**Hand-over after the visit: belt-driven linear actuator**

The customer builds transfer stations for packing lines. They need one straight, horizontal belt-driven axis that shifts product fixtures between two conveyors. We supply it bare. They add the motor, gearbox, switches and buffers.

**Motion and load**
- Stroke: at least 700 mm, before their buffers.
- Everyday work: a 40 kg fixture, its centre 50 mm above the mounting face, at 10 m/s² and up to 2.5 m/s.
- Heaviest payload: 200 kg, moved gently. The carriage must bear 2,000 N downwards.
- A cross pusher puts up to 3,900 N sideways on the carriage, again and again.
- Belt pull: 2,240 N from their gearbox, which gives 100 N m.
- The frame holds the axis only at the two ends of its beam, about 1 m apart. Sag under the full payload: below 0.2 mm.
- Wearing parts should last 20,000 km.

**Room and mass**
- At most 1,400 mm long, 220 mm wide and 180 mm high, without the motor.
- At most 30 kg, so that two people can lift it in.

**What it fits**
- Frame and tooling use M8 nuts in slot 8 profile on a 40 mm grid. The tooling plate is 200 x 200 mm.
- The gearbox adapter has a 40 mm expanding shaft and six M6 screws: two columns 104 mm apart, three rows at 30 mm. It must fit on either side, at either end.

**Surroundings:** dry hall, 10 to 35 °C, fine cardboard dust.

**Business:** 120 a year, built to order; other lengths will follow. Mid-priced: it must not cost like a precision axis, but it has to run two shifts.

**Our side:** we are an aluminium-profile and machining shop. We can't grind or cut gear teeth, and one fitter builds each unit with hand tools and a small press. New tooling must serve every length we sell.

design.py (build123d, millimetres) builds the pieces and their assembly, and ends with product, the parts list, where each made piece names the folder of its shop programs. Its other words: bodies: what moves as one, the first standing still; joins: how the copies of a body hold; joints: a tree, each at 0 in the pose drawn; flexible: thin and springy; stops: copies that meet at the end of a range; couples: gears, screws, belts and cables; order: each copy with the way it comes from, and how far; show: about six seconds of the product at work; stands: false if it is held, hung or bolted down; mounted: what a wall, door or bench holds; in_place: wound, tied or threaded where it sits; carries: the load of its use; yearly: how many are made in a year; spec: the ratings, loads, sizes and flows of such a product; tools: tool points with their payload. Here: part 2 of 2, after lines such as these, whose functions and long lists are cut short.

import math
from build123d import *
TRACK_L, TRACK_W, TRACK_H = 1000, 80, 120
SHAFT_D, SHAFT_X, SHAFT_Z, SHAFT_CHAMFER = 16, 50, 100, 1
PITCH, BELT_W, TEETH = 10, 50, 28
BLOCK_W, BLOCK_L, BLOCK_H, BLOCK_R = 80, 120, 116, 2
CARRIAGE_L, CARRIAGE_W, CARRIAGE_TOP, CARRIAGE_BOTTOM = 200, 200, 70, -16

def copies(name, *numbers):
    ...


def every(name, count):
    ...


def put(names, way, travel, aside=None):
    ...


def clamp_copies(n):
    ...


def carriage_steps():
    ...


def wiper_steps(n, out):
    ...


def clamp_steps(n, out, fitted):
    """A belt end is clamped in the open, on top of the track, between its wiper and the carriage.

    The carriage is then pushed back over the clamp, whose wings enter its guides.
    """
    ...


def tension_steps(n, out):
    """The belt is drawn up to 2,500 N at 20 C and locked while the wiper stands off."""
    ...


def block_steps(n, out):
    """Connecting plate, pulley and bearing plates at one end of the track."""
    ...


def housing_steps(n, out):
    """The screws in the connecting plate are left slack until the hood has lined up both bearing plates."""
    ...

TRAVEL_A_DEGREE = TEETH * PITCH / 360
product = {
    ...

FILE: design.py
    "order": [
        {"put": ["Track profile-1"]},
        *[step for n, side in ((1, 1), (2, -1)) for step in (
            {"group": f"shaft {n}", "steps": [{"put": [f"Guide shaft-{n}"]}, put([f"Shaft dowel-{n}"], (-side, 0, 0), 15)]}, put([f"@shaft {n}"], (side, 0, 0), 45))],
        {"group": "carriage", "steps": carriage_steps()},
        put(["@carriage"], (0, -1, 0), 620),
        *wiper_steps(1, -1), *wiper_steps(2, 1),
        *block_steps(1, -1), *block_steps(2, 1),
        {"put": ["Timing belt-1"], "in_place": "threaded"},
        *housing_steps(1, -1), *housing_steps(2, 1),
        *clamp_steps(1, -1, []), *clamp_steps(2, 1, clamp_copies(1)),
        *tension_steps(1, -1), *tension_steps(2, 1),
        put(copies("Wiper screw", 1, 2), (0, -1, 0), 25), put(copies("Wiper screw", 3, 4), (0, 1, 0), 25),
    ],
    "show": [{"move": {"drive pulley": mm / TRAVEL_A_DEGREE}, "seconds": seconds} for mm, seconds in ((-375, 1.2), (375, 1.8), (175, 0.7), (-175, 1), (0, 1))],
    "tools": [{"on": "Carriage body-1", "at": [0, 0, SHAFT_Z + CARRIAGE_TOP], "payload_kg": 200}],
    "carries": [{"on": ["Carriage body-1"], "newtons": 2000}, {"on": ["Carriage body-1"], "newtons": 3900, "way": [1, 0, 0]}],
    "stands": False,
    "mounted": ["Track profile-1"],
    "spec": {
        "size": [TRACK_L + 2 * BLOCK_L, CARRIAGE_W, SHAFT_Z + CARRIAGE_TOP],
        "grams": 27000,
        "work": [{"drive": "drive pulley", "by": "motor", "out": "travel", "travel": TEETH * PITCH, "newtons": 2240, "rated": 100000}],  # for one turn, at the pulley's rated torque
        "loads": [{"joint": "drive pulley", "newton_metres": 100}],
        "mates": [[plate, "M6"] for plate in every("Bearing plate", 4)],
    },
}
